**Six-axis industrial robot arm, 7 kg**

**Who needs it, and why**
- Machine builders who add loading, polishing, welding or handling to their own machines.
- They bolt the arm to their frame, fit their own tool and wire it to their cabinet. Nothing may hang outside the arm and catch on their machine.

**Ratings**
- Payload 7 kg, with its centre up to 100 mm in front of the tool face, lifted at up to 1 g.
- Reach 960 mm, from the base's turning axis to the wrist centre.
- Repeatability ±0.05 mm.
- Speed: at least 220°/s on the three main axes and 320°/s on the three wrist axes.
- Travel: at least ±150° at the base, ±140° in forearm roll and ±100° in wrist bend.

**Fit**
- Floor: four M16 bolts on a 204 mm square.
- Tool: ISO 9409-1-31.5-4-M5.
- Base with its connector within 300 × 450 mm.
- Parked, with the upper arm upright and the forearm level, under 1.1 m high.
- At most 60 kg.
- Drives and control stand in a separate 220 V cabinet. Motors total 2.4 kW.
- Two 6 mm air lines and ten signal wires must be available on the forearm.

**Duty and service**
- Dusty, splashed workshops: IP54.
- The arm still knows its position after three months without power.
- A full-speed overrun with full load on a main axis must not break a link.
- Shoulder and elbow motors can be changed on site with the arm left standing.

**Business**
- 300 a year, at a mid-market price.
- The maker is a machining and assembly shop. This volume can't carry costly tooling for large parts, and the shop can't grind gear teeth.

## Design

**What the load asks of each joint**

The payload weighs 68.7 N. I set the shoulder 80 mm ahead of the base axis, the upper arm at 448 mm, and the wrist centre 425 mm ahead of the elbow and 80 mm above it. Stretched out, the reach is 80 + 448 + √(425² + 80²) = 960.5 mm. An upper arm of 445 mm would fall 2.5 mm short.

With the load 100 mm off the flange, the payload's lever at the shoulder is 1.080 m, or 74 N m. I estimate the links at another 106 N m, so the shoulder holds about 180 N m. The elbow holds about 69 N m and the wrist bend about 15 N m. Lifting at 1 g doubles these to about 360, 138 and 30 N m.

The base axis carries no weight, but it must swing the stretched arm. I estimate that inertia at 18 kg m².

**Where the motors go**

Cables settle this more than torque does. With nothing allowed outside, nine lines must pass the base joint and five the forearm roll.

A base motor under its reducer would be simple. But the 750 W motor is 144 mm long and the deck is only 132 mm above the floor, and its shaft would fill the cable way. I stand it on the turntable, 72 mm behind the axis, where a 30-tooth pinion drives a 66-tooth gear on a hollow cycloidal reducer. A 35 mm tube takes the cables through the middle.

Shoulder and elbow motors lie on their axes. The upper arm runs along one side only, which leaves the other side free for them. A two-sided yoke would need a second bearing where the motor now sits.

Forearm roll has the same conflict as the base. Its motor sits 54 mm above the axis and drives a hollow reducer by belt. The 1.1 m parked height has room for it: the lid ends at 959 mm.

A tool-turning motor inside the wrist would be 85 mm long, stand out behind the Ø84 barrel and need cables across the bending joint. Both last motors therefore lie across the forearm. One belt drives the wrist bend. Another drives a cross shaft and a mitre pair for the tool, so no cable crosses the bending joint.

**Motors and reducers against the load**

| Axis | Motor, total ratio | Drive, rated / peak | Needed, held / lifting |
|---|---|---|---|
| J1 | 750 W, 79.2 | 140 / 420 N m | inertia only |
| J2 | 750 W, 120 | 205 / 459 | 180 / 360 |
| J3 | 400 W, 80 | 76 / 178 | 69 / 138 |
| J4 | 200 W, 50 | 22 / 56 | 15 / 30 |
| J5 | 200 W, 80 | 22 / 43 | 15 / 30 |
| J6 | 100 W, 80 | 10 / 30 | set by the tool's offset |

J1 accelerates the stretched arm at 420 / 18 = 23 rad/s², reaching full speed in about 0.27 s. The size 25 strain wave unit of the elbow peaks at 178 N m, half of what the shoulder needs for lifting, so the shoulder takes size 32. At J5 a flat size 17 gives about 15 / 29 N m, which leaves nothing, so I use a flat size 20.

Strain wave units suit the repeatability because they have almost no play. At J1 the two gears have 0.06 mm of backlash together. Behind the 36 to 1 reducer that is 0.06 / 49.5 / 36 × 1060 = 0.036 mm at the flange. The reducer's own play comes on top, at 0.31 mm for each minute of arc, so its supplier must state it.

**Links that are stiff and can be cast**

The large links are sand castings in A356, painted. Die casting needs tools that 300 a year can't repay. Milling from solid can't make the upper arm at all, because it is a closed box with ribs from its hubs to its walls. An open channel would twist more under side loads. I estimate 45 MPa in the arm at J1's peak torque and 0.6 mm of bending for 70 N sideways at the tool. Both are to be tested.

Casting asks for 1.1° of draft, 2.5 mm of stock on milled faces and openings that hold the cores. In the arm most of those openings also serve the cables and clips.

The M8 output screws would press the aluminium at about 29 kN / 69 mm² = 420 MPa under each head. Steel rings spread this at J1 and J2, and do the same under J3's M6 screws; at J1 it falls to about 50 MPa.

Covers are laser-cut 5052 sheet, apart from the two domed forearm covers, which are cast because the belts and pulleys reach into them, and two small ones over the J2 and J3 motors' plugs, which are milled from 6061 bar. The J1 gears are turned and hobbed from 16MnCr5 and hardened; a gear shop grinds the teeth.

**Stopping a runaway axis**

At full speed the stretched arm carries about 355 J round J1. A stiff stop would pass that into a casting. Instead a lug meets a sleeved 16 mm pin of soft S355, which bends: 300 N m through 55° takes 288 J, and friction and the brake take the rest. The pin is then replaced.

J2 has a similar pin forward and a polyurethane buffer backward. J3 squeezes polyurethane blocks. J4 has a steel finger that meets a sleeved pin at ±161°, which also keeps the cables from being wound up. J5 and J6 have no stops and rely on the controller.

**Cables, air and memory**

Through J1 the lines run free for 525 mm between two clips and twist over that length. At J2 and J3 they roll in a U-shaped loop round the reducer, so they only bend. Through J4 they twist over 215 mm. The wrist lines part at connectors and couplers in the elbow, so the J4 belt can be changed without cutting anything.

Between the J2 and J3 collars and the motors' plugs, about 50 mm of lead would lie bare and could catch. A milled cover closes in the leads and plugs of each motor. Two M3 screws hold it to the collar's rim, which has a pad for them at J3, where it is thin.

The encoders count turns from a lithium cell when power is off: 2600 mAh / 0.3 mA is about 360 days. The cell comes out through a screw cap in the connector plate.

**Keeping splashes out**

Stiff covers sit on nitrile rubber. Thin ones would bow over rubber, so the arm, elbow and bottom covers sit on soft foam with a 1 mm spacer at each screw. The hood has foam bands; the caps on the arm's hubs and the covers over the J2 and J3 motors' plugs have no gasket. Greased felt closes the J2 and J3 seams. The J1 seam stays open: the gear room above it has its own seals, and water leaves through a 4 mm hole at deck level.

**Assembly and service**

The arm is built from the floor up. The turntable, with its reducer, is lowered on to the base and bolted from below. The harness is drawn up through J1 before the J1 motor goes in. Each cable loop is laid round its reducer before the next link is bolted on. The fork is bolted to J4 with a long driver through a 54 mm hole between its cheeks, which is then plugged.

An end screw holds the shaft of each J2 and J3 motor in its reducer. It comes out through a 27 mm hole in the arm's hub, under a cap, so the motor can be drawn out on the other side with the arm in place. The arm is propped first, because its brake leaves with the motor, and the cover over the motor's plugs is taken off.

**Check against the brief**

- Payload: met in drive torque, held and lifting. The reducers' bearing loads are for the suppliers to confirm, and so is J2's life: its reducer is rated at 178 N m at 2000 rpm, just under what it holds.
- Reach 960 mm: met, 960.5 mm.
- Repeatability: to be tested. There are no encoders on the outputs, so belt and gear play go unseen.
- Speed: met in gearing, with 240°/s the slowest main axis and 360°/s the slowest wrist axis. The controller holds J2 to that 240°/s, because at 250°/s its reducer would run at 5000 rpm, where about 4800 is usual with grease. With full load at full reach the speed is to be tested: 180 N m at 220°/s is 180 × 3.84 = 690 W before losses, from a 750 W motor. At 72% efficiency that is 960 W, over its continuous rating, and lifting at 1 g right up to that speed takes 360 N m. So its maker must confirm 360 / 120 / 0.72 = 4.2 N m at 4400 rpm for the length of such a lift; a larger motor would break the 2.4 kW total.
- Travel: met, at ±170°, ±160° and ±120°.
- Floor and tool faces: met, with four 17.5 mm holes for M16 on a 204 mm square, and four M5 on a 31.5 mm circle in the face of a 40 mm spigot.
- Base: met, 238 × 407 mm with the connector's lever.
- Parked height: met, 959 mm.
- Mass: met by my sum of the links, about 54 kg; to be weighed.
- Power: met, 2.4 kW in total, from 220 V drives in the separate cabinet.
- Air and signals on the forearm: met, with two 6 mm unions and ten wires to a 12-pin socket.
- Nothing outside: met, with the covers over the J2 and J3 motors' leads and plugs. They shade about 5% and 7% of those motors' sides; how warm the motors then run is to be tested.
- IP54: to be tested.
- Position memory: met by calculation, about 360 days.
- Overrun: open at J1, and to be tested on all three main axes. The J1 pin bends at up to 14 kN × 0.131 m = 1.8 kN m, over four times the drive's peak, which takes my 45 MPa in the arm to about 195 MPa. Sand-cast A356 yields at about 165 MPa even in T6, and the model names no temper yet. So the temper must be set, and the arm's walls thickened or the pin made weaker with a longer way to bend. A bent pin means a stop for repair.
- Motor change: met for J2 and J3, with the arm propped.
- Price: not costed; castings, reducers and motors must be priced at 300 a year before release.

Other weak spots are the J5 reducer's torque and length, which the supplier must confirm, the life of the twisted cables, which needs an endurance test, and the encoders' 5 V supply, which I estimate leaves only 0.08 V of drop for the cabinet's cable. That cable needs thick 5 V cores, or a supply that senses the voltage at the base.

I won't release the design until the J2 motor's torque at speed is confirmed and the arm's stress in a J1 overrun is brought down.

design.py (build123d, millimetres) builds the pieces and their assembly, and ends with product, the parts list, where each made piece names the folder of its shop programs. Its other words: bodies: what moves as one, the first standing still; joins: how the copies of a body hold; joints: a tree, each at 0 in the pose drawn; couples: gears, screws, belts and cables; cables: drawn only; order: each copy with the way it comes from, and how far; show: about six seconds of the product at work; stands: false if it is held, hung or bolted down; mounted: what a wall, door or bench holds; yearly: how many are made in a year; spec: the ratings, loads, sizes and flows of such a product; drives: what moves each axis; tools: tool points with their payload. Part 1 of 5:

FILE: design.py
"""Six-axis industrial arm, 7 kg payload, 960 mm reach. The forearm points to -x; the upper arm lies on +y."""
import math
from collections import namedtuple
from functools import cache

from build123d import *


# ---- Axes
SHOULDER_X, SHOULDER_Z = -80, 340
UPPER_ARM, ELBOW_OFFSET, FOREARM, WRIST_LENGTH = 448, 80, 425, 100
ARM_AT = Pos(SHOULDER_X, 0, SHOULDER_Z)  # on J2
ELBOW_AT = ARM_AT * Pos(0, 0, UPPER_ARM)  # on J3
WRIST_AT = ELBOW_AT * Pos(-FOREARM, 0, ELBOW_OFFSET)  # where J4, J5 and J6 meet
PX, NX, PY, NY, PZ, NZ = (Vector(v) for v in ((1, 0, 0), (-1, 0, 0), (0, 1, 0), (0, -1, 0), (0, 0, 1), (0, 0, -1)))

# ---- Shop standards
DRAFT, STOCK, LEAD_IN, GAP, GASKET, SLIP, PRESS = 1.1, 2.5, 0.5, 1, 1, 0.03, 0.02  # the castings part on y = 0; their faces have draft
RUBBER, FELT = 1.2, 1.5  # self-adhesive sheet as cut: rubber under the stiff covers is squeezed a sixth, the greased felt in the J2 and J3 seams a third
FOAM, FOAM_BAND, SPACERS = 1.5, 6, {3: 6, 4: 8}  # thin covers lie on a band of soft foam, squeezed a third; a shim ring of this diameter at each screw keeps the gap
MARK_WIDTH, MARK_LENGTH = 2, 9.5  # the zero marks are as wide as the cutter
PITCH = {3: 0.5, 4: 0.7, 5: 0.8, 6: 1, 8: 1.25, 10: 1.5, 12: 1, 16: 1.5, 20: 1.5}
CLEAR = {3: 3.4, 4: 4.5, 5: 5.5, 6: 6.6, 8: 9, 10: 11}
HEAD = {3: 5.5, 4: 7, 5: 8.5, 6: 10, 8: 13, 10: 16}
HEX_KEY = {3: 2.5, 4: 3, 5: 4, 6: 5, 8: 6, 10: 8}
KEYS, KEY_PROUD, KEYWAY = {8: (3, 8), 14: (5, 10)}, 0.4, 0.47  # DIN 6885 A: width and length in the short hubs, by shaft; the key's top and the keyway's floor stand so many widths off the shaft
# The 8 shafts take the next size of key, as the 40 frame's own shaft does, so that one pulley fits all three

# ---- Reducers: z = 0 is the flange's input side, the output looks up. All but the nose of J6
Reducer = namedtuple("Reducer", "od flange pcd n m sunk body out_z out_d out_pcd out_n out_m pilot pilot_length shaft shaft_end bore dowel")
R1 = Reducer(176, 16, 160, 12, 8, False, 140, 44, 126, 100, 8, 8, 140, 20, 62, -29, 43, 8)  # hollow cycloidal
R2 = Reducer(138, 11, 125, 12, 6, True, 110, 49, 80, 55, 8, 8, 100, 12, 36, -27, 19, 6)  # size 32
R3 = Reducer(107, 8, 96, 12, 5, True, 78, 47, 60, 42, 8, 6, 58, 9, 28, -11, 14, 5)  # size 25
R4 = Reducer(95, 8, 84, 12, 3, False, 74, 19, 62, 46, 8, 4, 74, 25.5, 26, -31.5, 21, 4)  # size 20, hollow
R5 = Reducer(70, 5, 62, 8, 3, 2 / 3, 56, 25, 40, 24, 6, 4, 0, 0, 8, -11, 0, 4)  # size 20, flat; its screws are sunk by two thirds of a head, to lie under the gasket
R6 = Reducer(74, 6, 65, 8, 3, True, 56, 33, 44, 31.5, 6, 3, 32, 24, 8, -40, 0, 5)  # size 14
R4_HUB, R4_HUB_PCD = 34, 27.5  # its input end, with six M3 for the pulley
OUTPUT_PROUD, OUTPUT_PILOT = 3, 2  # the output stands out of its case, and enters its link, by so much
O_RING_CORD, O_RING_GROOVE, O_RING_Z, O_RING_LEAD = 2, 1.5, -5, 2  # radial seal on each greased pilot, and the length of its lead-in
FACE_GROOVE, FACE_RINGS = 2.5, {"Motor": 73, "Adapter": 104, "J5": 33}  # width of the grooves in greased faces, and the bores of their O-rings
ROOT_CORD, ROOT_REBATE = 1.5, (2, 1.1)  # the J3 motor's O-ring lies round its pilot, in a rebate of this width and depth
DOWEL_DEPTH, CASE_DOWEL, DOWEL_LENGTH = 5, 5, {4: 10, 5: 10, 6: 12, 8: 16}  # a dowel stands so far into its link; those of the J1 to J3 case flanges are this thick
CASE_DOWEL_ANGLES = {R1: 180, R2: 150, R3: 180}  # between two flange screws; J2's is also clear of the adapter's screws, which enter the bulkhead from its other side
DIAMOND_PLAY, DIAMOND_LAND, DIAMOND_WAIST = 0.04, 0.2, 0.7  # dowels far from a pilot are diamond pins, free 0.1 each way along the radius: the head is so much under its hole; its lands and waist in diameters
J5_DOWEL, J5_DOWEL_ANGLE = (3, 10), 157.5  # through the J5 case's flange, between two screws
END_CAP, END_WASHERS, RUNNING_GAP = (25, 7), {6: (6.6, 22, 2), 5: (5.5, 18, 2)}, 1  # an end screw draws the J2 and J3 wave generators to their shafts' shoulders

# ---- Servo motors with brake and encoder: z = 0 is the flange face, the shaft looks up
Motor = namedtuple("Motor", "frame pilot pcd m flange length cap cap_length shaft shaft_length key plug")
M750 = Motor(80, 70, 90, 6, 8, 124, 52, 20, 19, 35, 6, (40, 0, -96))
M400 = Motor(60, 50, 70, 5, 7, 92, 48, 14, 14, 30, 5, (24, 10, -97))
M200 = Motor(60, 50, 70, 5, 7, 75, 50, 18, 14, 18, 5, (25, 0, -84))
M100 = Motor(40, 30, 46, 4, 6, 68, 34, 17, 8, 18, 3, (17, 0, -76))
PLUG_SIZE, PILOT_HEIGHT, SHAFT_SHOULDER = (14, 20, 16), 3, 1.5
CASE_SCREW_D, CASE_SCREWS = 5, ((-30, -14, -66), (-30, 17, -50))  # in the side of the J3 motor
PlugCover = namedtuple("PlugCover", "rim pcd angles motor middle room length")  # from a collar's rim over the motor's leads and plugs, half a millimetre clear of its side
COVER2 = PlugCover(78.5, 150, (-7, 7), 40.5, 0, 15, 67)
COVER3 = PlugCover(59, 110, (-19.5, -1.5), 30.5, -10, 11.5, 68)
PLUG_COVER_HALF, PLUG_COVER_WALL, PLUG_COVER_FOOT = 14.5, 3, 4
RIM_PAD, RIM_PAD_ANGLE = (49.5, -13, 57.6, 13, 2), -10.5  # thickens the J3 collar's rim for that cover's screws

# ---- Base
FOOT, FOOT_THICK, FOOT_CORNER, FOOT_HOLES, FOOT_HOLE_D = 238, 19, 17, 204, 17.5
FOOT_RELIEF, RELIEF_DEPTH = 116, 2  # both ways across the underside, so that it stands on four corner pads
DRUM_R, DRUM_FLARE, SEAM_Z = 118, 10, 190
DRUM_WALL, DECK_Z, DECK_THICK, DECK_PAD_R, DECK_UNDER = 6, 132, 9, 66, 118
FIXTURE_PCD = 156  # holes in the deck for the fixture's screws, plugged afterwards
J1_RING = 118  # a steel ring under the heads of the J1 output screws
HATCH_D, BOTTOM_D, BOTTOM_SUNK, BOTTOM_THICK, BOTTOM_PCD = 170, 200, 6, 2, 186
BOX_HALF, BOX_REAR, BOX_BOTTOM, BOX_TOP, BOX_BEVEL, BOX_BLEND = 62, 194, 5, 172, 22, 8
BOX_WALL, BOX_RIM, PLATE_THICK = 6, 14, 10  # thick enough for blind threads inside
POST_X, POST_HALF, POST_BOTTOM = 131, 20, 128  # seat of the J1 stop pin
# The J1 stop pin bends over on a full-speed overrun (355 J with 7 kg stretched out): 300 N m through 55 degrees, at 12 to 14 kN, with friction and brake for the rest. It is then replaced
PIN_D, PIN_SUNK, PIN_HIGH, PIN_SLEEVE, DRIFT_D = 16, 40, 37, 22, 8  # its sleeve is as long as it is thick
STOP_M, STOP_WASHER, STOP_THREAD = 10, 3, 24  # the round stops on the upper arm: class 12.9 heads on steel spacers
CONNECTOR_Z, CONNECTOR_FLANGE, CONNECTOR_HOLES, CONNECTOR_CUT = 44, (113, 43, 4), (103, 32), (86, 35)  # size 16B
BOARD_Z, BOARD_SIZE, BOARD_HOLES, BOARD_THICK, BOARD_CORNER, STANDOFF = 121, (88, 52), (80, 44), 1.6, 3, 8  # 2 clear of the box's cast rim and of the cell holder
BOARD_PLUGS = {"link": (14, -17), "trunk": (2, 17), "J1 encoder": (10, 0), "J2 encoder": (24, 0), "cell": (-14, 0)}
CELL_D, CELL_LENGTH, CELL_AT, EARTH_AT, INLET_Y, INLET_Z = 14.5, 50, (-6, 84), (-42, 71), (21, 39), 82
HOLDER_M, HOLDER_HEAD, HOLDER_LENGTH, CELL_CAP_M, CELL_CAP = 20, (24, 9), 50, 16, (22, 5)  # the cell comes out through a screw cap, from outside
BASE_EARTH, UNION_M = Vector(0, -30, DECK_UNDER - 4), 12
BASE_CLIP, BASE_BUNDLE = Vector(30, 60, DECK_UNDER - 14), 23  # its screw, and its loop and that of the turntable's clip
TUBE1_D, TUBE1_BORE, TUBE1_COLLAR, TUBE1_RING, COLLAR_THICK, TUBE1_TOP = 40, 35, 75, 70, 3, 232
MOTOR_CABLE, ENCODER_CABLE, POWER_TRUNK, SIGNAL_TRUNK, HOSE, WIRE = 6.5, 5, 9, 6.5, 6, 2.5
WRIST_POWER, WRIST_SIGNAL, MOTOR_LEAD, ENCODER_LEAD, USER_LEAD, LINK_CABLE = 7, 6, 5.5, 4, 4.5, 7
BUNDLE = {"power": (POWER_TRUNK, -6.3, 0.3), "signal": (SIGNAL_TRUNK, -3.3, 7.5), "hose 1": (HOSE, 1.3, 0.7), "hose 2": (HOSE, 3, 7.3), "earth": (WIRE, -8.2, 5.8),
          "J1 motor": (MOTOR_CABLE, 7.7, 2.5), "J1 encoder": (ENCODER_CABLE, 7.8, -3.4), "J2 motor": (MOTOR_CABLE, 2.8, -6.4), "J2 encoder": (ENCODER_CABLE, -3.2, -7)}  # diameter, x and y in J1
BUSH_GRIP, BUSH_THICK, BUSH_SLIT = 0.6, 5, 0.8  # the bushes seal round the motor leads, which slip in by slits
CLIP_BAND, CLIP_WIDTH = 2, 12  # of the P-clips, with their rubber

# ---- Turntable
DISC_TOP, DISC_EDGE, PEDESTAL_FRONT, PEDESTAL_REAR, PEDESTAL_BLEND, LUG_BLEND = 241, 5, -106, -60, 3, 3
PEDESTAL_RECESS, RECESS_DEPTH = (66, 17), 14  # in the pedestal's front, between its two cheeks
COLLAR2_R, COLLAR2_MOUTH, COLLAR2_NEAR, COLLAR_FAR, COLLAR_EDGE = 80, 71, -57, 59, 1.5
LUG_HALF, LUG_OUTLINE = 10, ((-112, 224), (-124, 219), (-128, 209), (-141, 207), (-141, 192), (-112, 192))
HOOD_HALF, HOOD_TOP, HOOD_REAR, HOOD_BOTTOM, HOOD_BEVEL, HOOD_SHEET, HOOD_PLAY = 45, 397, 154, 214, 29, 2, 0.7
PAD_FRONT, PAD_REAR, BEAK_REAR, BEAK_UNDER = -22, -2, 19, 358  # the pad carries the hood, and its beak the J2 stop pin
# J2 overruns with up to 215 J (at 250 degrees a second, over its limit of 240, with 7 kg stretched out, rotor and fall included). Forward, a lug on the arm bends a pin like J1's: 300 N m through 42 degrees, at 12 to 14 kN.
# Backward, the arm's flank squeezes a buffer on the disc by 16, at up to 26 kN; over the last 2.5 of that, the arm's round stop bends that pin too
PIN2_R, PIN2_ANGLE, PIN2_MOUTH, PIN2_HIGH, PIN2_SLEEVE, PIN2_SLOT = 92, 23.5, 25, 30, 9, (18, 46)  # the slot leaves it room to bend
J2_BUFFER, J2_BUFFER_AT, J2_BUFFER_STUD = (40, 35), Vector(40, 79, 236.5), (8, 14)
TABLE_CLIP_Z, CLIP_POST, CLIP_WAY = 249, (12, 27), 36  # a P-clip on a post grips the harness over the J1 tube
HOOD_FOAM, HOOD_BAND, HOOD_SQUEEZE = 2, 8, 0.5  # strip inside each side of the hood
R1_SEAT = DECK_Z + R1.out_z
GEAR_MODULE, GEAR_TEETH, PINION_TEETH, GEAR_Z, GEAR_FACE, GEAR_PCD, BACKLASH = 1.5, 66, 30, 203, 14, 52.5, 0.03
MOTOR1_X = GEAR_MODULE * (GEAR_TEETH + PINION_TEETH) / 2
PINION_FACE, PINION_HUB, PINION_SCREW_Z = 16, 34, 28
CEILING_Z, SEAL_D, SEAL_WIDTH, GROOVE_TOP, SPIGOT_R = 222, 52, 7, 227, 90
GROOVE_ARCS, TUBE_WAY = ((30, 59), (67, 110), (124, 172), (188, 330)), TUBE1_D + 2  # webs are left under the J2 buffer, for the grease outlet and behind the stop lug
OUTPUT_Y = COLLAR_FAR + GAP + OUTPUT_PILOT  # output faces of J2 and J3
R2_SEAT, LOOP2_D, ADAPTER_Y = OUTPUT_Y - R2.out_z, 147, -6
ADAPTER_D, ADAPTER_THICK, ADAPTER_SPIGOT, ADAPTER_PCD = 132, 12, 5, 118
WINDOW_D, WINDOW_WIDTH, WINDOW_R, WINDOW_ANGLE, WINDOW_Y = 63, 28, 62, -24, 14.5  # the harness's way into the collar
LEADS2_D, LEADS2_Y, LEADS2_PITCH = 22, -32, 10  # the way of the J2 motor's leads

# ---- Upper arm, from J2
ARM_INNER, ARM_OUTER, ARM_EDGE = COLLAR_FAR + GAP, 102, 5
ARM_R2, ARM_R3, ARM_FRONT_R, ARM_BACK_R = 81, 61, 568, 1200
ARM_WALL, ARM_FLOOR, ARM_ROOF, RIB_THICK = 5.5, 6, 6, 6  # a closed box from hub to hub; the roof is its inner face
ARM_RIBS = ((0, 290, 78), (0, 355, 78), (0, 50, 108), (UPPER_ARM, 257, 88))  # full height from a hub to the wall: the hub's z, angle and reach
LOOP_WINDOWS = ((49, 75, 156, 282), (37.5, 53.5, 98, 248))  # radii and angles of the cored slots in the roof that the harness's loops roll in
RACE_WIDTH, RACE_ANGLES, RACE_Y, RACE_STOCK = 16, (105, 241), 94.5, (102, 222)  # where the J3 loop rolls, slot and wall are milled flush with the collar's bore
CORE_HOLE, CORE_ANGLES = 22, (322, 22)
HUB_PAD, HUB_DISH, HUB_FIXTURE = 26, 7, 14  # each hub's middle takes two of the fixture's screws, so far apart: on a pad outside, in a dish inside
HUB_WAY = 27  # that middle is milled out last: end cap and end screw come out through it, for a change of motor
HUB2, HUB3, HUB_SEAT, CAP_THICK, CLAMP_RING = (92, 72), (72, 56), 76, 2, 5  # outside and recess; a steel ring spreads the screws' load
ARM_COVER_THICK, ARM_COVER_FOOT = 2, 62
ARM_STOPS = ((-46, 80), (-37, 388))
ARM_EAR, EAR_TOP, LUG_Y, LUG_FACE, LUG_R = ((-13, -70), (-13, -96.5), (14, -96.5), (45, -60)), 82, 47.5, 7.5, 82.5  # the ear under the hub reaches over the collar as J2's forward lug
FLANK_WALL, FLANK_PAD = 10, (72, 134)  # the back wall is thicker between these heights, where it meets the J2 buffer
ARM_SCREWS = ((-33, 106), (-15, 239), (-25, 365), (86, 80), (86, 239), (67, 391))
ARM_CLIPS, CLIP_SEAT, BUNDLE_D, CLIP_WINDOW = ((20, 175), (20, 295)), 88, 20, (48, 24)
ARM_EARTH, EARTH_WINDOW = (52, 235), (34, 24)

# ---- Elbow, from J3
COLLAR3_R, COLLAR3_MOUTH, COLLAR3_NEAR = 60.5, 55, -39
BARREL_R, BARREL_FRONT, BARREL_REAR = 56, -94, 74
TOP_HALF, TOP_FRONT, TOP_Z, TOP_CORNER, TOP_BLEND, LID_THICK = 42, -78, 167, 5, 5, 3
GUSSET_Y, GUSSET_THICK, GUSSET_TIP = 25, 6, -91
BARREL_WALL, TOP_WALL, ELBOW_FLOOR, FRONT_WALL_X, REAR_RIM_X = 5, 4.5, 40, -60, 62
R3_SEAT, LOOP3_D, R4_SEAT = OUTPUT_Y - R3.out_z, 111, BARREL_FRONT - GAP - OUTPUT_PILOT + R4.out_z
MOTOR4_X, BRACKET4_THICK, BRACKET4_LEG, BRACKET4_SCREWS, BEND_R = -31, 5, 24, ((-48, 134), (-48, 154)), 5
LEAD_HOLE, LEAD3_D, LEADS3_PITCH = (43, -16), 18, 7
ELBOW_CLIP, ELBOW_EARTH, SHELF_Z = (28, 29), (-28, 2), 52  # on the J3 bulkhead
WRIST_CLIP, BARREL_FLAT = Vector(28, -38, 77), 54.5  # the wrist's leads have a clip on a post; the barrel's far side is milled flat, 2.5 clear of the arm's cover
INLINE_PLUGS, COUPLER = {"power": (19, 11, 24), "signal": (22, 10, 22)}, (10.5, 28)  # the wrist's lines part behind the rear cover, so that the J4 belt slips over them
# J3 overruns with up to 60 J. At either end the arm's round stop squeezes a polyurethane block against a cast lug, by 18, at up to 8.5 kN
BLOCK, BLOCK_R, BLOCKS, BLOCK_SCREW = (20, 30, 12), 70.5, ((18.5, 1), (155, -1)), 9  # across, long and thick; the angle of each, and the way that it is pushed
J3_LUG = ((50, -8), (75, -8), (81, 15), (81, 22), (70, 32), (42, 32))  # outward from J3, and along the push from the block's middle
# J4 overruns with up to 10 J. A finger on a steel ring, under the reducer's twelve screws, runs in a groove of the forearm and meets a sleeved, hardened pin there
STOP_RING, FINGER, J4_GROOVE, J4_STOP_ANGLE = (75.4, 95, 7), (8, 12), (10, 11), 161.3  # bore, outside and thickness; then width and length of the finger, width and depth of the groove
J4_PIN_R, J4_PIN, J4_SLEEVE = 43, (8, 28), (20, 10)
TUBE4_D, TUBE4_BORE, TUBE4_COLLAR, TUBE4_LENGTH = 20, 18, 38, 66

# ---- Forearm and wrist, from the wrist centre
ROOT_X = FOREARM + BARREL_FRONT - GAP
WRIST_R, WRIST_HALF, NOSE_R, NOSE_X, NOSE_BLEND = 42, 35.5, 37, -51, 4
FLANK_R, FLANK_X, HAUNCH_R, TAIL_X, TAIL_R, ROOT_CONE = 800, 149, 110, 298, 26, (235, 288)
FORK_CROWN = ((0, -3.6), (26, -2.3), (51.5, 0))  # y, inset
CHEEK_INNER, CHEEK_OUTER, CROTCH_X = 37, 49, 72
CHEEK_HUB_R, GAP_HALF = 44, NOSE_R + 1.5  # behind their hubs the cheeks stand back, so that the nose swings in between them
COVER_OUTSIDE = ((0, 0, 298), (4.8, 0.8, 294), (9, 3.5, 283), (12.1, 8.5, 264), (13.7, 15, 240), (14, 20, 220))  # height, inset, centre of the tail
COVER_INSIDE = ((0, 9, 280), (5.5, 10.5, 262), (10.5, 16, 226))
COVER_SCREW_X, COVER_SCREW_INSET, COVER_SCREW_SEAT = (38, 154, 253), 5, 4.5
FORK_ROOM = ((0, 2.5), (25, 4), (36, 9), (60, 9))  # y, inset
FORK_WALL, CROTCH_WALL, ROOT_WALL_X, ROOT_WAY, ROOT_SEAT, ACCESS_D, TROUGH_Y = 9, 8, 314, 33, 55, 54, 47
OUTLET_Z, SOCKET_X, UNION_X, UNION_Y = 58.5, 252, 230, 10
OUTLET_PAD_X, OUTLET_PAD_HALF = (UNION_X - 10, SOCKET_X + 13), UNION_Y + 10
R5_Y, LEDGE_Y, BRACKET_THICK, BRACKET_HOLES = 47.5, 41, 5, (30, 76)
J5_ROOM = R5.od + 0.6  # for the reducer's flange
NOSE_SCREW_R = J5_ROOM / 2 + 3  # the covers' foremost screw keeps a wall to that room
FORK_CLIP_X, FORK_BUNDLE, FORK_EARTH = 262, 14, (240, -31)  # the clip is on a tail of the J5 motor's bracket
RING_BEARING, SHAFT_BEARING, RING_Y = (50, 65, 7), (8, 19, 6), 38.5  # the thin bearing lies on a shoulder in an N7 seat, with retaining compound
RING_FLOAT, RING_FLANGE = 0.2, (54, 1.5)  # the J5 reducer locates the wrist; a flange on the cartridge, so far off the inner ring, keeps that bearing in
SHAFT_SEAL, SEAL_Y, CIRCLIP, CIRCLIP_GROOVE = (8, 16, 7), 31.5, 0.8, (7.6, 0.9)  # a lip seal between the cross shaft's bearings; DIN 471 behind the outer one
CARTRIDGE_END, CARTRIDGE_PCD, CROSS_BEARING_Y, CARTRIDGE_RING_Y = 24, 42, 40, 30.5
WRIST_CAVITY_Y = 18
MITRE_MODULE, MITRE_TEETH, MITRE_FACE, MITRE_HUB, MITRE_BACK, MITRE_SCREW_Z, SHIM = 1, 25, 5, 20, 23, 18, (8.05, 14, 1)
FLANGE_D, FLANGE_STEP = 48, 8
ISO_SPIGOT, ISO_RECESS, ISO_PCD, ISO_PIN = 40, 20, 31.5, 5  # ISO 9409-1-31.5-4-M5
FLANGE_FIXING, NOSE_SCREWS = (72, 108, 162, 198, 252, 288), (52, 12, 2.8)  # circle, count and size of the heads round the J6 unit's bearing

# ---- HTD 3M belts between equal pulleys
BELT_PITCH, BELT_WIDTH, PULLEY_WIDTH, PULLEY_Y = 3, 9, 12, 47
J4_PULLEY_TEETH, WRIST_PULLEY_TEETH = 44, 30
J4_BELT_TEETH, J5_BELT_TEETH, J6_BELT_TEETH = 80, 158, 106
MOTOR4_Z = ELBOW_OFFSET + (J4_BELT_TEETH - J4_PULLEY_TEETH) * BELT_PITCH / 2
MOTOR5_X = (J5_BELT_TEETH - WRIST_PULLEY_TEETH) * BELT_PITCH / 2
MOTOR6_X = (J6_BELT_TEETH - WRIST_PULLEY_TEETH) * BELT_PITCH / 2
PULLEY4_X = MOTOR4_X - M200.shaft_length + PULLEY_WIDTH  # its rear face

UP = (Align.CENTER, Align.CENTER, Align.MIN)
DOWN = (Align.CENTER, Align.CENTER, Align.MAX)


# ================================================================ Sketching aids
def frame(at, out):
    """The plane at a point whose z looks along out."""
    return Plane(Vector(at), x_dir=PY if abs(out.X) > 0.5 else PX, z_dir=out)


def polar(r, angle):
    return r * math.cos(math.radians(angle)), r * math.sin(math.radians(angle))


def ring(at, out, pcd, n, start=0):
    """Points on a bolt circle; n is a count or a list of angles."""
    angles = [start + 360 * k / n for k in range(n)] if isinstance(n, int) else n
    return [frame(at, out).from_local_coords(polar(pcd / 2, a)) for a in angles]


def grid(at, out, across, along):
    return [frame(at, out).from_local_coords((i * across / 2, j * along / 2)) for i, j in ((1, 1), (-1, 1), (-1, -1), (1, -1))]


def polygon(*points, radius=0):
    with BuildSketch() as sketch:
        with BuildLine():
            Polyline(*points, close=True)
        make_face()
        if radius:
            fillet(sketch.vertices(), radius)
    face = sketch.sketch.face()
    return face if face.normal_at().Z > 0 else -face


def rectangle(x0, y0, x1, y1, radius=0):
    return polygon((x0, y0), (x1, y0), (x1, y1), (x0, y1), radius=radius)


def disc(x, y, r):
    return Face(Wire.make_circle(r, Plane((x, y, 0))))


def sector(r0, r1, a0, a1, radius):
    """Part of a ring between two angles, with round corners."""
    with BuildSketch() as sketch:
        with BuildLine():
            for r in (r0, r1):
                CenterArc((0, 0), r, a0, a1 - a0)
            for a in (a0, a1):
                Line(polar(r0, a), polar(r1, a))
        make_face()
        fillet(sketch.vertices(), radius)
    face = sketch.sketch.face()
    return face if face.normal_at().Z > 0 else -face


def tangent_centre(length, r1, r2, radius, side):
    """Centre of the arc that touches circles at the origin and at (length, 0) on that side; a negative radius is a hollow flank."""
    a, b = abs(radius - r1), abs(radius - r2)
    u = (length ** 2 + a * a - b * b) / (2 * length)
    return Vector(u, -side * math.copysign(math.sqrt(a * a - u * u), radius))


def link_outline(length, r1, r2, upper, lower):
    """Two round ends, at the origin and at (length, 0), and two tangent arcs."""
    ends = []
    with BuildSketch() as sketch:
        with BuildLine():
            for side, radius in ((1, upper), (-1, lower)):
                centre = tangent_centre(length, r1, r2, radius, side)
                ways = [(Vector(x, 0) - centre).normalized() for x in (0, length)]
                ends.append([centre + way * abs(radius) for way in ways])
                ThreePointArc(ends[-1][0], centre + (ways[0] + ways[1]).normalized() * abs(radius), ends[-1][1])
            ThreePointArc(ends[0][0], (-r1, 0), ends[1][0])
            ThreePointArc(ends[0][1], (length + r2, 0), ends[1][1])
        make_face()
    face = sketch.sketch.face()
    return face if face.normal_at().Z > 0 else -face


def prism(outline, y0, y1, taper=0):
    """An outline in x and z, drawn from y0 to y1 and narrowing by the taper."""
    with BuildPart() as part:
        extrude(Plane.XZ.offset(-y0) * outline, amount=abs(y1 - y0), dir=PY if y1 > y0 else NY, taper=taper)
    return part.part


def drafted(outline, near, far, taper=DRAFT):
    """An outline in x and z on the parting plane, drawn both ways with draft."""
    with BuildPart() as part:
        add([prism(outline, 0, near, taper), prism(outline, 0, far, taper)])
    return part.part


def turned(*points, at=(0, 0, 0), out=PZ):
    """A solid of revolution from (radius, height) points."""
    with BuildPart() as part:
        revolve(Plane.XZ * polygon(*points), Axis.Z)
    return frame(at, out) * part.part


def rod(d, z0, z1, at=(0, 0, 0), out=PZ, bore=0):
    return turned((bore / 2, z0), (d / 2, z0), (d / 2, z1), (bore / 2, z1), at=at, out=out)


def on_cylinder(edges, at, out, r):
    """Those of the edges that lie on a cylinder."""
    return [e for e in edges if all(abs((e @ t - Vector(at)).cross(out).length - r) < 0.05 for t in (0.2, 0.5, 0.8))]


def at_y(edges, y):
    return [e for e in edges if all(abs((e @ t).Y - y) < 0.01 for t in (0.2, 0.5, 0.8))]


def slope(length):
    return length * math.tan(math.radians(DRAFT))


# ================================================================ Machined features
# Each has its mouths (at), the way they look (out), a size and a depth.
Cut = namedtuple("Cut", "name kind at out size depth m head cored side turn", defaults=(0, None, 0, None, 0))


def tapped(name, at, out, m, depth, through=False):
    return Cut(name, "tap through" if through else "tap", at, out, round(m - PITCH[m] + 0.04, 1), depth, m)


def clearance(name, at, out, m, depth, sunk=0):
    return Cut(name, "drill", at, out, CLEAR[m], depth, m, (HEAD[m] + (0.5 if m == 3 else 1), sunk) if sunk else None)


def countersunk(name, at, out, m, depth):
    return Cut(name, "countersink", at, out, CLEAR[m], depth, m)


def drilled(name, at, out, d, depth):
    return Cut(name, "drill", at, out, d, depth)


def reamed(name, at, out, d, depth):
    return Cut(name, "ream", at, out, d, depth)


def seat(name, at, out, d, depth, cored=0, sealed=False):
    """An H7 bore with a lead-in; cored is what is open before it is cut. An O-ring's lead-in is long, at the cutter's 30 degrees"""
    return Cut(name, "seat", [Vector(at)], out, d, depth, cored=cored, head=(O_RING_LEAD, 30) if sealed else (LEAD_IN, 45))


def groove(name, at, out, r, width, depth, angles=None):
    """Round a centre, at that mean radius: all round, or between two angles."""
    return Cut(name, "groove", [Vector(at)], out, (r, width, angles), depth)


def ring_groove(name, at, out):
    return groove(name + " O-ring", at, out, (FACE_RINGS[name] + O_RING_CORD) / 2, FACE_GROOVE, O_RING_GROOVE)


def pocket(name, at, out, d, depth, cored=0):
    return Cut(name, "pocket", at if isinstance(at, list) else [Vector(at)], out, d, depth, cored=cored)


def recess(name, at, out, across, along, corner, depth, turn=0):
    return Cut(name, "recess", at if isinstance(at, list) else [Vector(at)], out, (across, along, corner), depth, turn=turn)


def faced(name, at, out, across, along, depth=STOCK + 3):
    """An open flat face through the point."""
    return Cut(name, "face", [Vector(at) + out * depth], out, (across, along, 0), depth)


def mark(name, centre, out, side, r):
    """A zero mark: a half-round notch that runs back from a joint's face, r from its centre."""
    return Cut(name, "mark", [Vector(centre) + side * r], out, MARK_WIDTH, MARK_LENGTH, side=side)


def drill_depth(cut):
    """How deep a blind hole has its full drilled diameter."""
    return cut.depth + (2 * PITCH[cut.m] if cut.kind == "tap" else 1.5)


def cutter(cut):
    """What one feature takes away, with its mouth at the origin."""
    if cut.kind in ("recess", "face"):
        across, along, corner = cut.size
        with BuildPart() as tool:
            with BuildSketch():
                if 2 * corner >= min(across, along):
                    SlotOverall(max(across, along), min(across, along), rotation=90 * (along > across))
                elif corner:
                    RectangleRounded(across, along, corner)
                else:
                    Rectangle(across, along)
            extrude(amount=-cut.depth)
        return tool.part
    if cut.kind == "groove":
        r, width, angles = cut.size
        if not angles:
            return rod(2 * r + width, -cut.depth, 0, bore=2 * r - width)
        with BuildPart() as tool:
            with BuildSketch():
                SlotArc(Edge.make_circle(r, Plane.XY, *angles), width)
            extrude(amount=cut.depth, dir=NZ)
        return tool.part
    r, z = cut.size / 2, -cut.depth
    if cut.kind in ("tap", "ream"):
        wide, core, end = (cut.m / 2, r, -drill_depth(cut)) if cut.kind == "tap" else (r, r - 0.1, -drill_depth(cut))
        wall = [(wide, 0), (wide, z), (core, z), (core, end), (0, end - 0.364 * core)]
    elif cut.kind == "tap through":
        wall = [(cut.m / 2, 0), (cut.m / 2, z), (0, z)]
    elif cut.kind == "countersink":
        wall = [(1.12 * cut.m + 0.05, 0), (r, r - 1.12 * cut.m - 0.05), (r, z), (0, z)]
    elif cut.kind == "seat":
        wall = [(r + cut.head[0] * math.tan(math.radians(cut.head[1])), 0), (r, -cut.head[0]), (r, z), (0, z)]
    elif cut.kind == "ring":
        return rod(cut.size, z, 0, bore=cut.cored)
    elif cut.head:
        wall = [(cut.head[0] / 2, 0), (cut.head[0] / 2, -cut.head[1]), (r, -cut.head[1]), (r, z), (0, z)]
    else:
        wall = [(r, 0), (r, z), (0, z)]
    return turned((0, 0), *wall)


def machine(*cuts):
    """Takes the features out of the part that is being built."""
    for cut in cuts:
        tool = Rot(0, 0, cut.turn) * cutter(cut)
        add([frame(at, cut.out) * tool for at in cut.at], mode=Mode.SUBTRACT)


def flange_ring(r, at, out):
    return ring(at, out, r.pcd, r.n, 0 if r is R5 else 180 / r.n)


def output_ring(r, at, out):
    return ring(at, out, r.out_pcd, FLANGE_FIXING) if r is R6 else ring(at, out, r.out_pcd, r.out_n, 0 if r.out_n == 6 else 22.5)


def output_dowels(r, at, out):
    """Between the output's screws."""
    return ring(at, out, r.out_pcd, (90, 270) if r is R5 else (0,))


def case_dowel(r, at, out):
    """out is the way that the reducer's output looks."""
    return ring(at, out, r.pcd, (CASE_DOWEL_ANGLES[r],))


def motor_ring(m, at, out):
    return ring(at, out, m.pcd, 4, 45)


def key_top(shaft):
    return shaft / 2 + KEY_PROUD * KEYS[shaft][0]


def key_seats(shaft, *heights):
    """On +x of a shaft along z."""
    width, length = KEYS[shaft]
    return recess("key seats", [Vector(shaft / 2, 0, z) for z in heights], PX, width, length, width / 2, (1 - KEY_PROUD) * width)


def keyway(bore, width, z0, z1):
    """Takes it out of the hub that is being built, on +x."""
    extrude(Plane.XY.offset(z0) * rectangle(0, -width / 2, bore / 2 + KEYWAY * width, width / 2), amount=z1 - z0, mode=Mode.SUBTRACT)


def clip_screw(x, d):
    return x + d / 2 + 8


# ================================================================ Base
def box_outline(inset):
    """The connector box seen from behind, in y and z."""
    half, top, bottom, bevel = BOX_HALF - inset, BOX_TOP - inset, BOX_BOTTOM + inset, BOX_BEVEL - 0.6 * inset
    return [(half, bottom), (half, top - bevel), (half - bevel, top), (bevel - half, top), (-half, top - bevel), (-half, bottom)]


def plate_screws(x):
    y, low, high = BOX_HALF - BOX_RIM / 2, BOX_BOTTOM + BOX_RIM / 2 + 1, BOX_TOP - BOX_RIM / 2
    return [Vector(x, side * across, z) for side in (1, -1) for across, z in ((y - 4, low), (y, (low + high) / 2), (y - BOX_BEVEL, high))]


STOP_PIN_AT = Vector(POST_X, 0, BOX_TOP + 2)
BASE_CUTS = [
    faced("foot", (0, 0, 0), NZ, FOOT + 8, FOOT + 8),
    faced("relief along", (0, 0, RELIEF_DEPTH), NZ, FOOT + 8, FOOT_RELIEF, RELIEF_DEPTH),
    faced("relief across", (0, 0, RELIEF_DEPTH), NZ, FOOT_RELIEF, FOOT + 8, RELIEF_DEPTH),
    pocket("bottom plate recess", (0, 0, 0), NZ, BOTTOM_D + 1, BOTTOM_SUNK, HATCH_D),
    tapped("bottom plate screws", ring((0, 0, BOTTOM_SUNK), NZ, BOTTOM_PCD, 6), NZ, 4, 8),
    drilled("floor bolts M16", grid((0, 0, 0), NZ, FOOT_HOLES, FOOT_HOLES), NZ, FOOT_HOLE_D, FOOT_THICK + 3),
    reamed("floor dowels", [Vector(70, side * FOOT_HOLES / 2, 0) for side in (1, -1)], NZ, 8, 10),
    Cut("clamp ring seat", "ring", [Vector(0, 0, DECK_UNDER - 3)], NZ, J1_RING + 2, 3, cored=2 * R1.out_pcd - J1_RING - 2),
    Cut("earth seat", "flat drill", [BASE_EARTH - PZ * 3], NZ, 20, 3),
    tapped("earth screw", [BASE_EARTH], NZ, 4, 7),
    Cut("clip seat", "flat drill", [BASE_CLIP - PZ * 3], NZ, 20, 3),
    tapped("clip screw", [BASE_CLIP], NZ, 4, 9),
    faced("rim", (14, 0, SEAM_Z), PZ, 2 * DRUM_R + 32, 2 * DRUM_R + 4),
    pocket("deck", (0, 0, DECK_Z + OUTPUT_PILOT + 3), PZ, 2 * DECK_PAD_R + 6, 3, TUBE1_BORE - 7),
    seat("J1 output pilot", (0, 0, DECK_Z + OUTPUT_PILOT), PZ, R1.out_d, OUTPUT_PILOT, TUBE1_BORE - 7),
    seat("cable tube seat", (0, 0, DECK_Z), PZ, TUBE1_COLLAR, COLLAR_THICK, TUBE1_BORE - 7),
    pocket("cable way", (0, 0, DECK_Z - COLLAR_THICK), PZ, TUBE1_BORE, 15, TUBE1_BORE - 7),
    clearance("J1 output screws", output_ring(R1, (0, 0, DECK_Z), PZ), PZ, R1.out_m, DECK_Z - DECK_UNDER),
    reamed("J1 output dowel", output_dowels(R1, (0, 0, DECK_Z), PZ), PZ, R1.dowel, DOWEL_DEPTH + 1),
    reamed("stop pin", [STOP_PIN_AT], PZ, PIN_D, PIN_SUNK),
    drilled("drift hole", [STOP_PIN_AT], PZ, DRIFT_D, STOP_PIN_AT.Z - POST_BOTTOM + 2),
    faced("connector face", (BOX_REAR, 0, (BOX_TOP + BOX_BOTTOM) / 2), PX, 2 * BOX_HALF + 4, BOX_TOP),
    tapped("connector plate screws", plate_screws(BOX_REAR), PX, 4, 9),
    mark("J1 zero", (0, 0, SEAM_Z), PZ, NY, DRUM_R)]
FIXTURE_HOLES = drilled("fixture holes", ring((0, 0, DECK_Z), PZ, FIXTURE_PCD, 6, 30), PZ, CLEAR[6], DECK_THICK + 2)
DRAIN = drilled("drain", [Vector(0, DRUM_R + 1, DECK_Z + 1.5)], PY, 4, 13)  # lets out what comes in at the J1 seam


def foot_outline():
    """In x and y; its ends have draft."""
    half = FOOT / 2
    with BuildSketch() as plan:
        add(polygon((half + slope(half) / 2, 0), (half - slope(half) / 2, half), (slope(half) / 2 - half, half),
                    (-half - slope(half) / 2, 0), (slope(half) / 2 - half, -half), (half - slope(half) / 2, -half)))
        fillet([v for v in plan.vertices() if abs(v.Y) > 1], FOOT_CORNER)
    return plan.sketch.face()


@cache
def base_blank():
    """The outside as cast."""
    half, top = FOOT / 2, SEAM_Z + STOCK
    with BuildPart() as blank:
        with BuildSketch(Plane.XZ):  # drum, flared into the foot
            with BuildLine():
                FilletPolyline((DRUM_R + DRUM_FLARE + 1, FOOT_THICK - 0.5), (DRUM_R, FOOT_THICK - 0.5), (DRUM_R, top), radius=DRUM_FLARE)
                Polyline((DRUM_R, top), (0, top), (0, 5), (DRUM_R + DRUM_FLARE + 1, 5), (DRUM_R + DRUM_FLARE + 1, FOOT_THICK - 0.5))
            make_face()
        revolve(axis=Axis.Z)
        add(drafted(rectangle(-FOOT, -STOCK - slope(half), FOOT, FOOT_THICK + slope(half)), -half - 1, half + 1))
        add(drafted(rectangle(-FOOT, -20, FOOT, top + 10), -half - 1, half + 1), mode=Mode.INTERSECT)
        extrude(Plane.XY.offset(-10) * foot_outline(), amount=top + 20, mode=Mode.INTERSECT)
        with BuildPart() as box:  # connector box
            points = box_outline(0)
            section = polygon(*points[:3], (0, BOX_TOP + slope(BOX_HALF - BOX_BEVEL)), *points[3:], (0, BOX_BOTTOM - slope(BOX_HALF)))
            extrude(Plane.YZ.offset(80) * section, amount=BOX_REAR - 70)
            fillet([e for e in box.edges().filter_by(Axis.X) if abs(e.center().Y) > 1], 4)
            add(drafted(rectangle(0, -20, BOX_REAR + STOCK + slope(BOX_HALF), top), -BOX_HALF - 1, BOX_HALF + 1), mode=Mode.INTERSECT)
        fillet([e for e in on_cylinder(blank.edges(), (0, 0, 0), PZ, DRUM_R) if e.center().X > 90 and abs(e.center().Y) > 12 and 30 < e.center().Z < BOX_TOP + 8], BOX_BLEND)
        add(drafted(rectangle(DRUM_R - 3, BOX_TOP - 4, POST_X + PIN_D, STOP_PIN_AT.Z), -PIN_D, PIN_D))  # pad for the stop pin
    return blank.part


@cache
def base_room():
    """The cored inside: gear room above the deck, cable room below it and in the box."""
    r, deck = DRUM_R - DRUM_WALL, DECK_Z - 1
    with BuildPart() as room:
        add(turned((0, -10), (HATCH_D / 2, -10), (HATCH_D / 2, FOOT_THICK), (r - 6, FOOT_THICK), (r, FOOT_THICK + 6), (r, deck - DECK_THICK - 6),
                   (r - 6, deck - DECK_THICK), (DECK_PAD_R + 4, deck - DECK_THICK), (DECK_PAD_R, DECK_UNDER - 2), (TUBE1_BORE / 2 - 3, DECK_UNDER - 2),
                   (TUBE1_BORE / 2 - 3, DECK_Z + OUTPUT_PILOT + STOCK), (DECK_PAD_R - 3, DECK_Z + OUTPUT_PILOT + STOCK), (DECK_PAD_R + 2, deck),
                   (r - 6, deck), (r, deck + 6), (r, SEAM_Z + 10), (0, SEAM_Z + 10)))
        with BuildPart() as box:
            extrude(Plane.YZ.offset(80) * polygon(*box_outline(BOX_WALL + 1), radius=5), amount=BOX_REAR - BOX_RIM - 80)
            add(rod(2 * DRUM_R, 0, SEAM_Z), mode=Mode.SUBTRACT)
        extrude(Plane.YZ.offset(BOX_REAR - BOX_RIM - 1) * polygon(*box_outline(BOX_RIM), radius=6), amount=BOX_RIM + 8)
        extrude(Plane.YZ.offset(80) * rectangle(-44, FOOT_THICK + 8, 44, deck - DECK_THICK - 10, 12), amount=50)
        add([rod(14, -STOCK, 6, BASE_EARTH), rod(14, -STOCK, deck - BASE_CLIP.Z - 2, BASE_CLIP)], mode=Mode.SUBTRACT)  # earth and clip bosses
        extrude(Plane.XY.offset(POST_BOTTOM) * rectangle(r + 1, -POST_HALF, POST_X + PIN_D, POST_HALF, 4), amount=BOX_TOP - POST_BOTTOM, mode=Mode.SUBTRACT)  # seat of the stop pin
    return room.part


def make_base():
    with BuildPart() as base:
        add(base_blank())
        add(base_room(), mode=Mode.SUBTRACT)
        machine(*BASE_CUTS, FIXTURE_HOLES, DRAIN)
    return base.part


def sheet(outline, thickness, *cuts):
    """A flat piece on z = 0."""
    with BuildPart() as plate:
        extrude(outline, amount=thickness)
        machine(*cuts)
    return plate.part


def gasket(outline, screws, m):
    """Rubber sheet as it is cut."""
    return sheet(outline, RUBBER, clearance("screws", [Vector(p.X, p.Y, RUBBER) for p in screws], PZ, m, RUBBER))


def foam_gasket(outline, opening, screws, m, lobe=6.5):
    """A narrow band of soft foam, with a lobe round each screw that holds its spacer."""
    with BuildSketch() as window:
        add(opening)
        add([disc(p.X, p.Y, lobe) for p in screws], mode=Mode.SUBTRACT)
    return sheet(outline - window.faces().sort_by(SortBy.AREA)[-1], FOAM, drilled("spacers", [Vector(p.X, p.Y, FOAM) for p in screws], PZ, SPACERS[m], FOAM))


def flat(points, plane, z):
    """Points of a link, as the flat piece that lies on that plane has them."""
    return [Vector(*tuple(plane.to_local_coords(Vector(p)))[:2], z) for p in points]


BOTTOM_CUTS = [clearance("screws", ring((0, 0, BOTTOM_THICK), PZ, BOTTOM_PCD, 6), PZ, 4, BOTTOM_THICK)]


def make_bottom_plate():
    return sheet(disc(0, 0, BOTTOM_D / 2), BOTTOM_THICK, *BOTTOM_CUTS)


def make_bottom_gasket():
    return foam_gasket(disc(0, 0, BOTTOM_D / 2), disc(0, 0, BOTTOM_D / 2 - FOAM_BAND), BOTTOM_CUTS[0].at, 4, 7.5)


PLATE_FACE = frame((BOX_REAR + GASKET, 0, 0), PX)
PLATE_CUTS = [
    clearance("screws", flat(plate_screws(0), PLATE_FACE, PLATE_THICK), PZ, 4, PLATE_THICK),
    recess("connector", (0, CONNECTOR_Z, PLATE_THICK), PZ, *CONNECTOR_CUT, 3, PLATE_THICK),
    tapped("connector screws", grid((0, CONNECTOR_Z, PLATE_THICK), PZ, *CONNECTOR_HOLES), PZ, 4, PLATE_THICK, True),
    tapped("standoffs", grid((0, BOARD_Z, 0), NZ, *BOARD_HOLES), NZ, 3, 7),
    tapped("earth screw", [Vector(*EARTH_AT, 0)], NZ, 4, 6),
    tapped("cell holder", [Vector(*CELL_AT, PLATE_THICK)], PZ, HOLDER_M, PLATE_THICK, True),
    tapped("air unions", [Vector(y, INLET_Z, PLATE_THICK) for y in INLET_Y], PZ, UNION_M, PLATE_THICK, True)]


def make_connector_plate():
    return sheet(polygon(*box_outline(0.5), radius=4), PLATE_THICK, *PLATE_CUTS)


def make_connector_gasket():
    return gasket(polygon(*box_outline(0.5), radius=4) - polygon(*box_outline(BOX_RIM), radius=6), PLATE_CUTS[0].at, 4)


def tube_profile(d, bore, collar, length, o_ring=0):
    """o_ring: the bore of one that lies in a rebate on the collar, against the reducer's output, and keeps the grease from the deck and its screws."""
    r, inside, c, step = d / 2, bore / 2, (collar - SLIP) / 2, COLLAR_THICK - O_RING_GROOVE
    edge = min(LEAD_IN, (r - inside) / 3)
    corner = [(c, step), (o_ring / 2 - 0.3, step), (o_ring / 2 - 0.3, COLLAR_THICK)] if o_ring else [(c, COLLAR_THICK)]
    return [(inside + 1, 0), (c - LEAD_IN, 0), (c, LEAD_IN), *corner, (r, COLLAR_THICK), (r, length - 3 * edge), (r - edge, length),
            (inside + edge, length), (inside, length - edge), (inside, 1)]


TUBE1_PROFILE = tube_profile(TUBE1_D, TUBE1_BORE, TUBE1_COLLAR, TUBE1_TOP - DECK_Z + COLLAR_THICK, TUBE1_RING)
TUBE4_PROFILE = tube_profile(TUBE4_D, TUBE4_BORE, TUBE4_COLLAR, TUBE4_LENGTH)


def pin_profile(high):
    r = (PIN_D + 2 * PRESS) / 2
    return [(0, -PIN_SUNK), (r - 1, -PIN_SUNK), (r, 1 - PIN_SUNK), (r, high - 1), (r - 1, high), (0, high)]


def make_j1_stop_pin():
    with BuildPart() as pin:
        revolve(Plane.XZ * polygon(*pin_profile(PIN_HIGH)), Axis.Z)
    return pin.part


def make_j2_stop_pin():
    with BuildPart() as pin:
        revolve(Plane.XZ * polygon(*pin_profile(PIN2_HIGH)), Axis.Z)
    return pin.part


def make_j1_cable_tube():
    with BuildPart() as tube:
        revolve(Plane.XZ * polygon(*TUBE1_PROFILE), Axis.Z)
    return tube.part


def make_j4_cable_tube():
    with BuildPart() as tube:
        revolve(Plane.XZ * polygon(*TUBE4_PROFILE), Axis.Z)
    return tube.part


def cable_bush(hole, ways):
    """ways: diameter, x, y and the direction of the slit, for each line."""
    r = (hole + BUSH_GRIP) / 2
    with BuildPart() as bush:
        revolve(Plane.XZ * polygon((0, 0), (r, 0), (r, BUSH_THICK - 2), (r - BUSH_GRIP, BUSH_THICK), (0, BUSH_THICK)), Axis.Z)
        for d, x, y, (angle, length) in ways:
            machine(drilled("line", [Vector(x, y, BUSH_THICK)], PZ, d, BUSH_THICK))
            extrude(Pos(x, y) * Rot(0, 0, angle) * rectangle(0, -BUSH_SLIT / 2, length, BUSH_SLIT / 2), amount=BUSH_THICK, mode=Mode.SUBTRACT)
    return bush.part


def make_j2_lead_bush():
    return cable_bush(LEADS2_D, [(MOTOR_CABLE, 0, -LEADS2_PITCH / 2, (270, LEADS2_D)), (ENCODER_CABLE, 0, LEADS2_PITCH / 2, (90, LEADS2_D))])


def make_j3_lead_bush():
    return cable_bush(LEAD3_D, [(MOTOR_LEAD, 0, -LEADS3_PITCH / 2, (270, LEAD3_D)), (ENCODER_LEAD, 0, LEADS3_PITCH / 2, (90, LEAD3_D))])


# ================================================================ Turntable
def on_j2(y):
    return Vector(SHOULDER_X, y, SHOULDER_Z)


WINDOW_AT = on_j2(WINDOW_Y) + Plane.XZ.from_local_coords(polar(WINDOW_R, WINDOW_ANGLE))
LEADS2_AT = on_j2(LEADS2_Y) + PX * COLLAR2_R

PIN2_AT = on_j2(PIN2_MOUTH) + Plane.XZ.from_local_coords(polar(PIN2_R, PIN2_ANGLE))
PIN2_SLOT_AT = PIN2_AT + PY * (HOOD_HALF + 1 - PIN2_MOUTH) + Plane.XZ.from_local_coords(polar((PIN2_SLOT[1] - PIN2_SLOT[0]) / 2, PIN2_ANGLE + 90))
POST_OUT, POST_ALONG = (way.rotate(Axis.Z, -DRAFT) for way in (PX, NY))  # the clip lies on the post's face as it is cast, with its draft
TABLE_CLIP = PZ * TABLE_CLIP_Z - POST_OUT * (BASE_BUNDLE / 2 + CLIP_BAND)
TABLE_CLIP_SCREW = tapped("clip screw", [TABLE_CLIP + POST_ALONG * clip_screw(0, BASE_BUNDLE)], POST_OUT, 4, 8)
HOOD_TOP_SCREWS = [Vector((PAD_FRONT + PAD_REAR) / 2 + 1, y, HOOD_TOP - HOOD_SHEET) for y in (16, -16)]
HOOD_REAR_SCREWS = [Vector(HOOD_REAR - HOOD_SHEET, y, HOOD_BOTTOM + 11) for y in (28, -28)]
GREASE_IN, GREASE_OUT = Vector(20, -58, DISC_TOP - 1), Vector(-45, 110, GEAR_Z)  # high on one side and low on the other
TURNTABLE_CUTS = [
    pocket("reducer face", (0, 0, R1_SEAT - 6), NZ, 2 * SPIGOT_R + 6, 6, R1.pilot - 8),
    Cut("rim", "ring", [Vector(0, 0, SEAM_Z + GAP - 6)], NZ, 2 * DRUM_R + 4, 6, cored=2 * SPIGOT_R + 10),
    seat("J1 reducer pilot", (0, 0, R1_SEAT), NZ, R1.pilot, CEILING_Z - R1_SEAT, sealed=True),
    pocket("cable tube way", (0, 0, CEILING_Z), NZ, TUBE_WAY, TUBE1_TOP + 2 - CEILING_Z),
    pocket("cable way", (0, 0, TUBE1_TOP + 2), NZ, CLIP_WAY, DISC_TOP - TUBE1_TOP - 1),
    seat("lip seal", (0, 0, CEILING_Z), NZ, SEAL_D, SEAL_WIDTH, TUBE_WAY),
    tapped("J1 flange screws", flange_ring(R1, (0, 0, R1_SEAT), NZ), NZ, R1.m, 16),
    reamed("J1 case dowel", case_dowel(R1, (0, 0, R1_SEAT), NZ), NZ, CASE_DOWEL, DOWEL_DEPTH + 1),
    tapped("grease inlet", [Vector(GREASE_IN.X, GREASE_IN.Y, CEILING_Z)], NZ, 8, DISC_TOP - CEILING_Z, True),
    tapped("fixture holes", [Vector(BEAK_REAR + 5.5, y, CEILING_Z) for y in (33, -33)], NZ, 8, DISC_TOP - CEILING_Z, True),  # under the hood, plugged afterwards
    Cut("grease outlet seat", "flat drill", [GREASE_OUT + PY * 3], PY, 12, 8),
    tapped("grease outlet", [GREASE_OUT - PY * 5], PY, 8, 11),
    drilled("grease way", [GREASE_OUT - PY * 5], PY, 6, 56),
    recess("J1 motor face", (MOTOR1_X + 4, 0, DISC_TOP + 4), PZ, M750.frame + 12, M750.frame + 10, 10, 4),
    seat("J1 motor pilot", (MOTOR1_X, 0, DISC_TOP), PZ, M750.pilot, DISC_TOP - GEAR_Z + 4),
    tapped("J1 motor screws", motor_ring(M750, (MOTOR1_X, 0, DISC_TOP), PZ), PZ, M750.m, 12),
    ring_groove("Motor", (MOTOR1_X, 0, DISC_TOP), PZ),
    recess("hood pad", (PAD_FRONT + 26, 7, HOOD_TOP + 6), PZ, 52, 130, 10, 6 + HOOD_SHEET),
    pocket("J2 buffer seat", J2_BUFFER_AT + PZ * 5, PZ, J2_BUFFER[0] + 2, 5),
    tapped("J2 buffer stud", [J2_BUFFER_AT], PZ, J2_BUFFER_STUD[0], J2_BUFFER_STUD[1] + 2),
    tapped("hood top screws", HOOD_TOP_SCREWS, PZ, 4, 9),
    pocket("collar face", on_j2(COLLAR_FAR + 3), PY, 2 * COLLAR2_R + 4, 3, LOOP2_D - 10),
    pocket("cable loop", on_j2(COLLAR_FAR), PY, LOOP2_D, COLLAR_FAR - R2_SEAT, R2.pilot - 8),
    seat("J2 reducer pilot", on_j2(R2_SEAT), PY, R2.pilot, R2_SEAT - ADAPTER_Y + 3, R2.pilot - 8, sealed=True),
    tapped("J2 flange screws", flange_ring(R2, on_j2(R2_SEAT), PY), PY, R2.m, 13),
    reamed("J2 case dowel", case_dowel(R2, on_j2(R2_SEAT), PY), PY, CASE_DOWEL, DOWEL_DEPTH + 1),
    recess("stop pin's slot", PIN2_SLOT_AT, PY, *PIN2_SLOT, PIN2_SLOT[0] / 2, HOOD_HALF + 1 - PIN2_MOUTH, -PIN2_ANGLE),
    reamed("J2 stop pin", [PIN2_AT], PY, PIN_D, PIN_SUNK),
    drilled("drift hole", [PIN2_AT - PY * (PIN2_MOUTH + HOOD_HALF)], NY, DRIFT_D, HOOD_HALF + PIN2_MOUTH - PIN_SUNK),
    pocket("adapter face", on_j2(ADAPTER_Y - 3), NY, ADAPTER_D + 2, 3, R2.pilot),
    tapped("adapter screws", ring(on_j2(ADAPTER_Y), NY, ADAPTER_PCD, 4), NY, 6, 12),
    ring_groove("Adapter", on_j2(ADAPTER_Y), NY),
    tapped("plug cover screws", ring(on_j2(COLLAR2_NEAR), NY, COVER2.pcd, COVER2.angles), NY, 3, 8),
    mark("J1 zero", (0, 0, SEAM_Z + GAP), NZ, NY, DRUM_R),
    faced("tail", (HOOD_REAR - HOOD_SHEET, 0, HOOD_BOTTOM + 12), PX, 2 * HOOD_HALF, 34),
    tapped("hood rear screws", HOOD_REAR_SCREWS, PX, 4, 9),
    Cut("J2 lead way", "flat drill", [LEADS2_AT + PX], PX, LEADS2_D, 14),
    recess("pedestal recess", (PEDESTAL_FRONT - 4, 0, DISC_TOP + 2 + PEDESTAL_RECESS[1] / 2), NX, *PEDESTAL_RECESS, 5.5, RECESS_DEPTH + 4),
    mark("J2 zero", on_j2(COLLAR_FAR), PY, NX, COLLAR2_R - 1)]


def bulkhead_draws(mouth_near, near, floor_near, mouth_far, far, floor_far, hole, at):
    """The two pockets of a collar and the hole between them, as the sand leaves them."""
    return turned((0, near - 1), (mouth_near, near - 1), (mouth_near - 1.5, floor_near - 3), (mouth_near - 4.5, floor_near), (hole / 2, floor_near), (hole / 2 - 0.5, 0),
                  (hole / 2, floor_far), (mouth_far - 4.5, floor_far), (mouth_far - 1.5, floor_far + 3), (mouth_far, far + 1), (0, far + 1), at=at, out=PY)


@cache
def turntable_blank():
    """The outside as cast."""
    far, top = COLLAR_FAR + STOCK, HOOD_TOP - HOOD_SHEET + STOCK
    with BuildPart() as blank:
        add(rod(2 * DRUM_R, SEAM_Z - 10, DISC_TOP + 0.2))
        fillet(blank.faces().sort_by(Axis.Z)[-1].edges(), DISC_EDGE)
        add(drafted(rectangle(-130, SEAM_Z + GAP - STOCK - slope(DRUM_R), 130, DISC_TOP), -120, 120), mode=Mode.INTERSECT)
        with BuildPart():  # spigot that carries the reducer
            add(rod(2 * SPIGOT_R, R1_SEAT - 10, SEAM_Z + 5))
            add(drafted(rectangle(-100, R1_SEAT - STOCK - slope(SPIGOT_R), 100, DISC_TOP), -100, 100), mode=Mode.INTERSECT)
        add(drafted(disc(SHOULDER_X, SHOULDER_Z, COLLAR2_R), COLLAR2_NEAR, far))
        add(drafted(rectangle(PEDESTAL_FRONT, DISC_TOP - 10, PEDESTAL_REAR, SHOULDER_Z - 60), -HOOD_HALF, HOOD_HALF))
        fillet([e for e in blank.edges() if e.geom_type == GeomType.LINE and abs(abs(e.center().Y) - HOOD_HALF) < 0.1
                and abs(e.center().X - PEDESTAL_FRONT) < 2], 6)
        pad = polygon((PAD_FRONT - 12, SHOULDER_Z), (PAD_REAR, SHOULDER_Z), (PAD_REAR, BEAK_UNDER), (BEAK_REAR, BEAK_UNDER), (BEAK_REAR, top), (PAD_FRONT - 12, top), radius=3)
        add(drafted(pad, -HOOD_HALF, HOOD_HALF))
        add(prism(rectangle(TABLE_CLIP.X - CLIP_POST[0], DISC_TOP - 6, TABLE_CLIP.X, TABLE_CLIP_Z + CLIP_WIDTH / 2 + 1, 2), 0, -CLIP_POST[1], DRAFT))  # post for the harness's clip
        add(drafted(rectangle(MOTOR1_X - M750.frame / 2, DISC_TOP - 10, MOTOR1_X + M750.frame / 2 - 3, DISC_TOP + STOCK), -M750.frame / 2, M750.frame / 2))
        tail = HOOD_HALF - HOOD_SHEET - 2 * HOOD_PLAY
        add(drafted(rectangle(100, HOOD_BOTTOM, HOOD_REAR - HOOD_SHEET + STOCK, HOOD_BOTTOM + 22), -tail, tail))
        with BuildPart() as lug:  # J1 stop, blended into the disc
            add(prism(polygon(*LUG_OUTLINE, radius=4), 0, LUG_HALF, DRAFT))
            fillet(lug.faces().sort_by(Axis.Y)[-1].edges(), 3)
            with BuildPart():
                add(rod(2 * DRUM_R, SEAM_Z - 1.5, DISC_TOP - 10))
                add(prism(rectangle(-130, SEAM_Z - 5, -100, DISC_TOP), 0, 2 * LUG_HALF), mode=Mode.INTERSECT)
            fillet([e for e in on_cylinder(lug.edges(), (0, 0, 0), PZ, DRUM_R) if 1 < (e @ 0.5).Y < LUG_HALF + 1 and SEAM_Z < (e @ 0.5).Z < LUG_OUTLINE[0][1] + 1], LUG_BLEND)
            mirror(about=Plane.XZ)
        add(bulkhead_draws(COLLAR2_MOUTH, COLLAR2_NEAR, ADAPTER_Y - STOCK, LOOP2_D / 2 - STOCK, far, R2_SEAT + STOCK, R2.pilot - 2 * STOCK, on_j2(0)), mode=Mode.SUBTRACT)
        fillet(at_y(blank.edges(), COLLAR2_NEAR), COLLAR_EDGE)
        for low, high in ((DISC_TOP - 3, DISC_TOP + 1), (SHOULDER_Z - COLLAR2_R - 5, SHOULDER_Z - COLLAR2_R + 10)):  # foot and head of the pedestal
            fillet([e for e in blank.edges() if all(low < (e @ t).Z < high for t in (0.3, 0.7)) and PEDESTAL_FRONT - 2 < (e @ 0.5).X < PEDESTAL_REAR - 3
                    and 1 < abs((e @ 0.5).Y) < HOOD_HALF + 1 and (Vector((e @ 0.5).X, 0, (e @ 0.5).Z) - on_j2(0)).length > COLLAR2_R - 2], PEDESTAL_BLEND)
    return blank.part
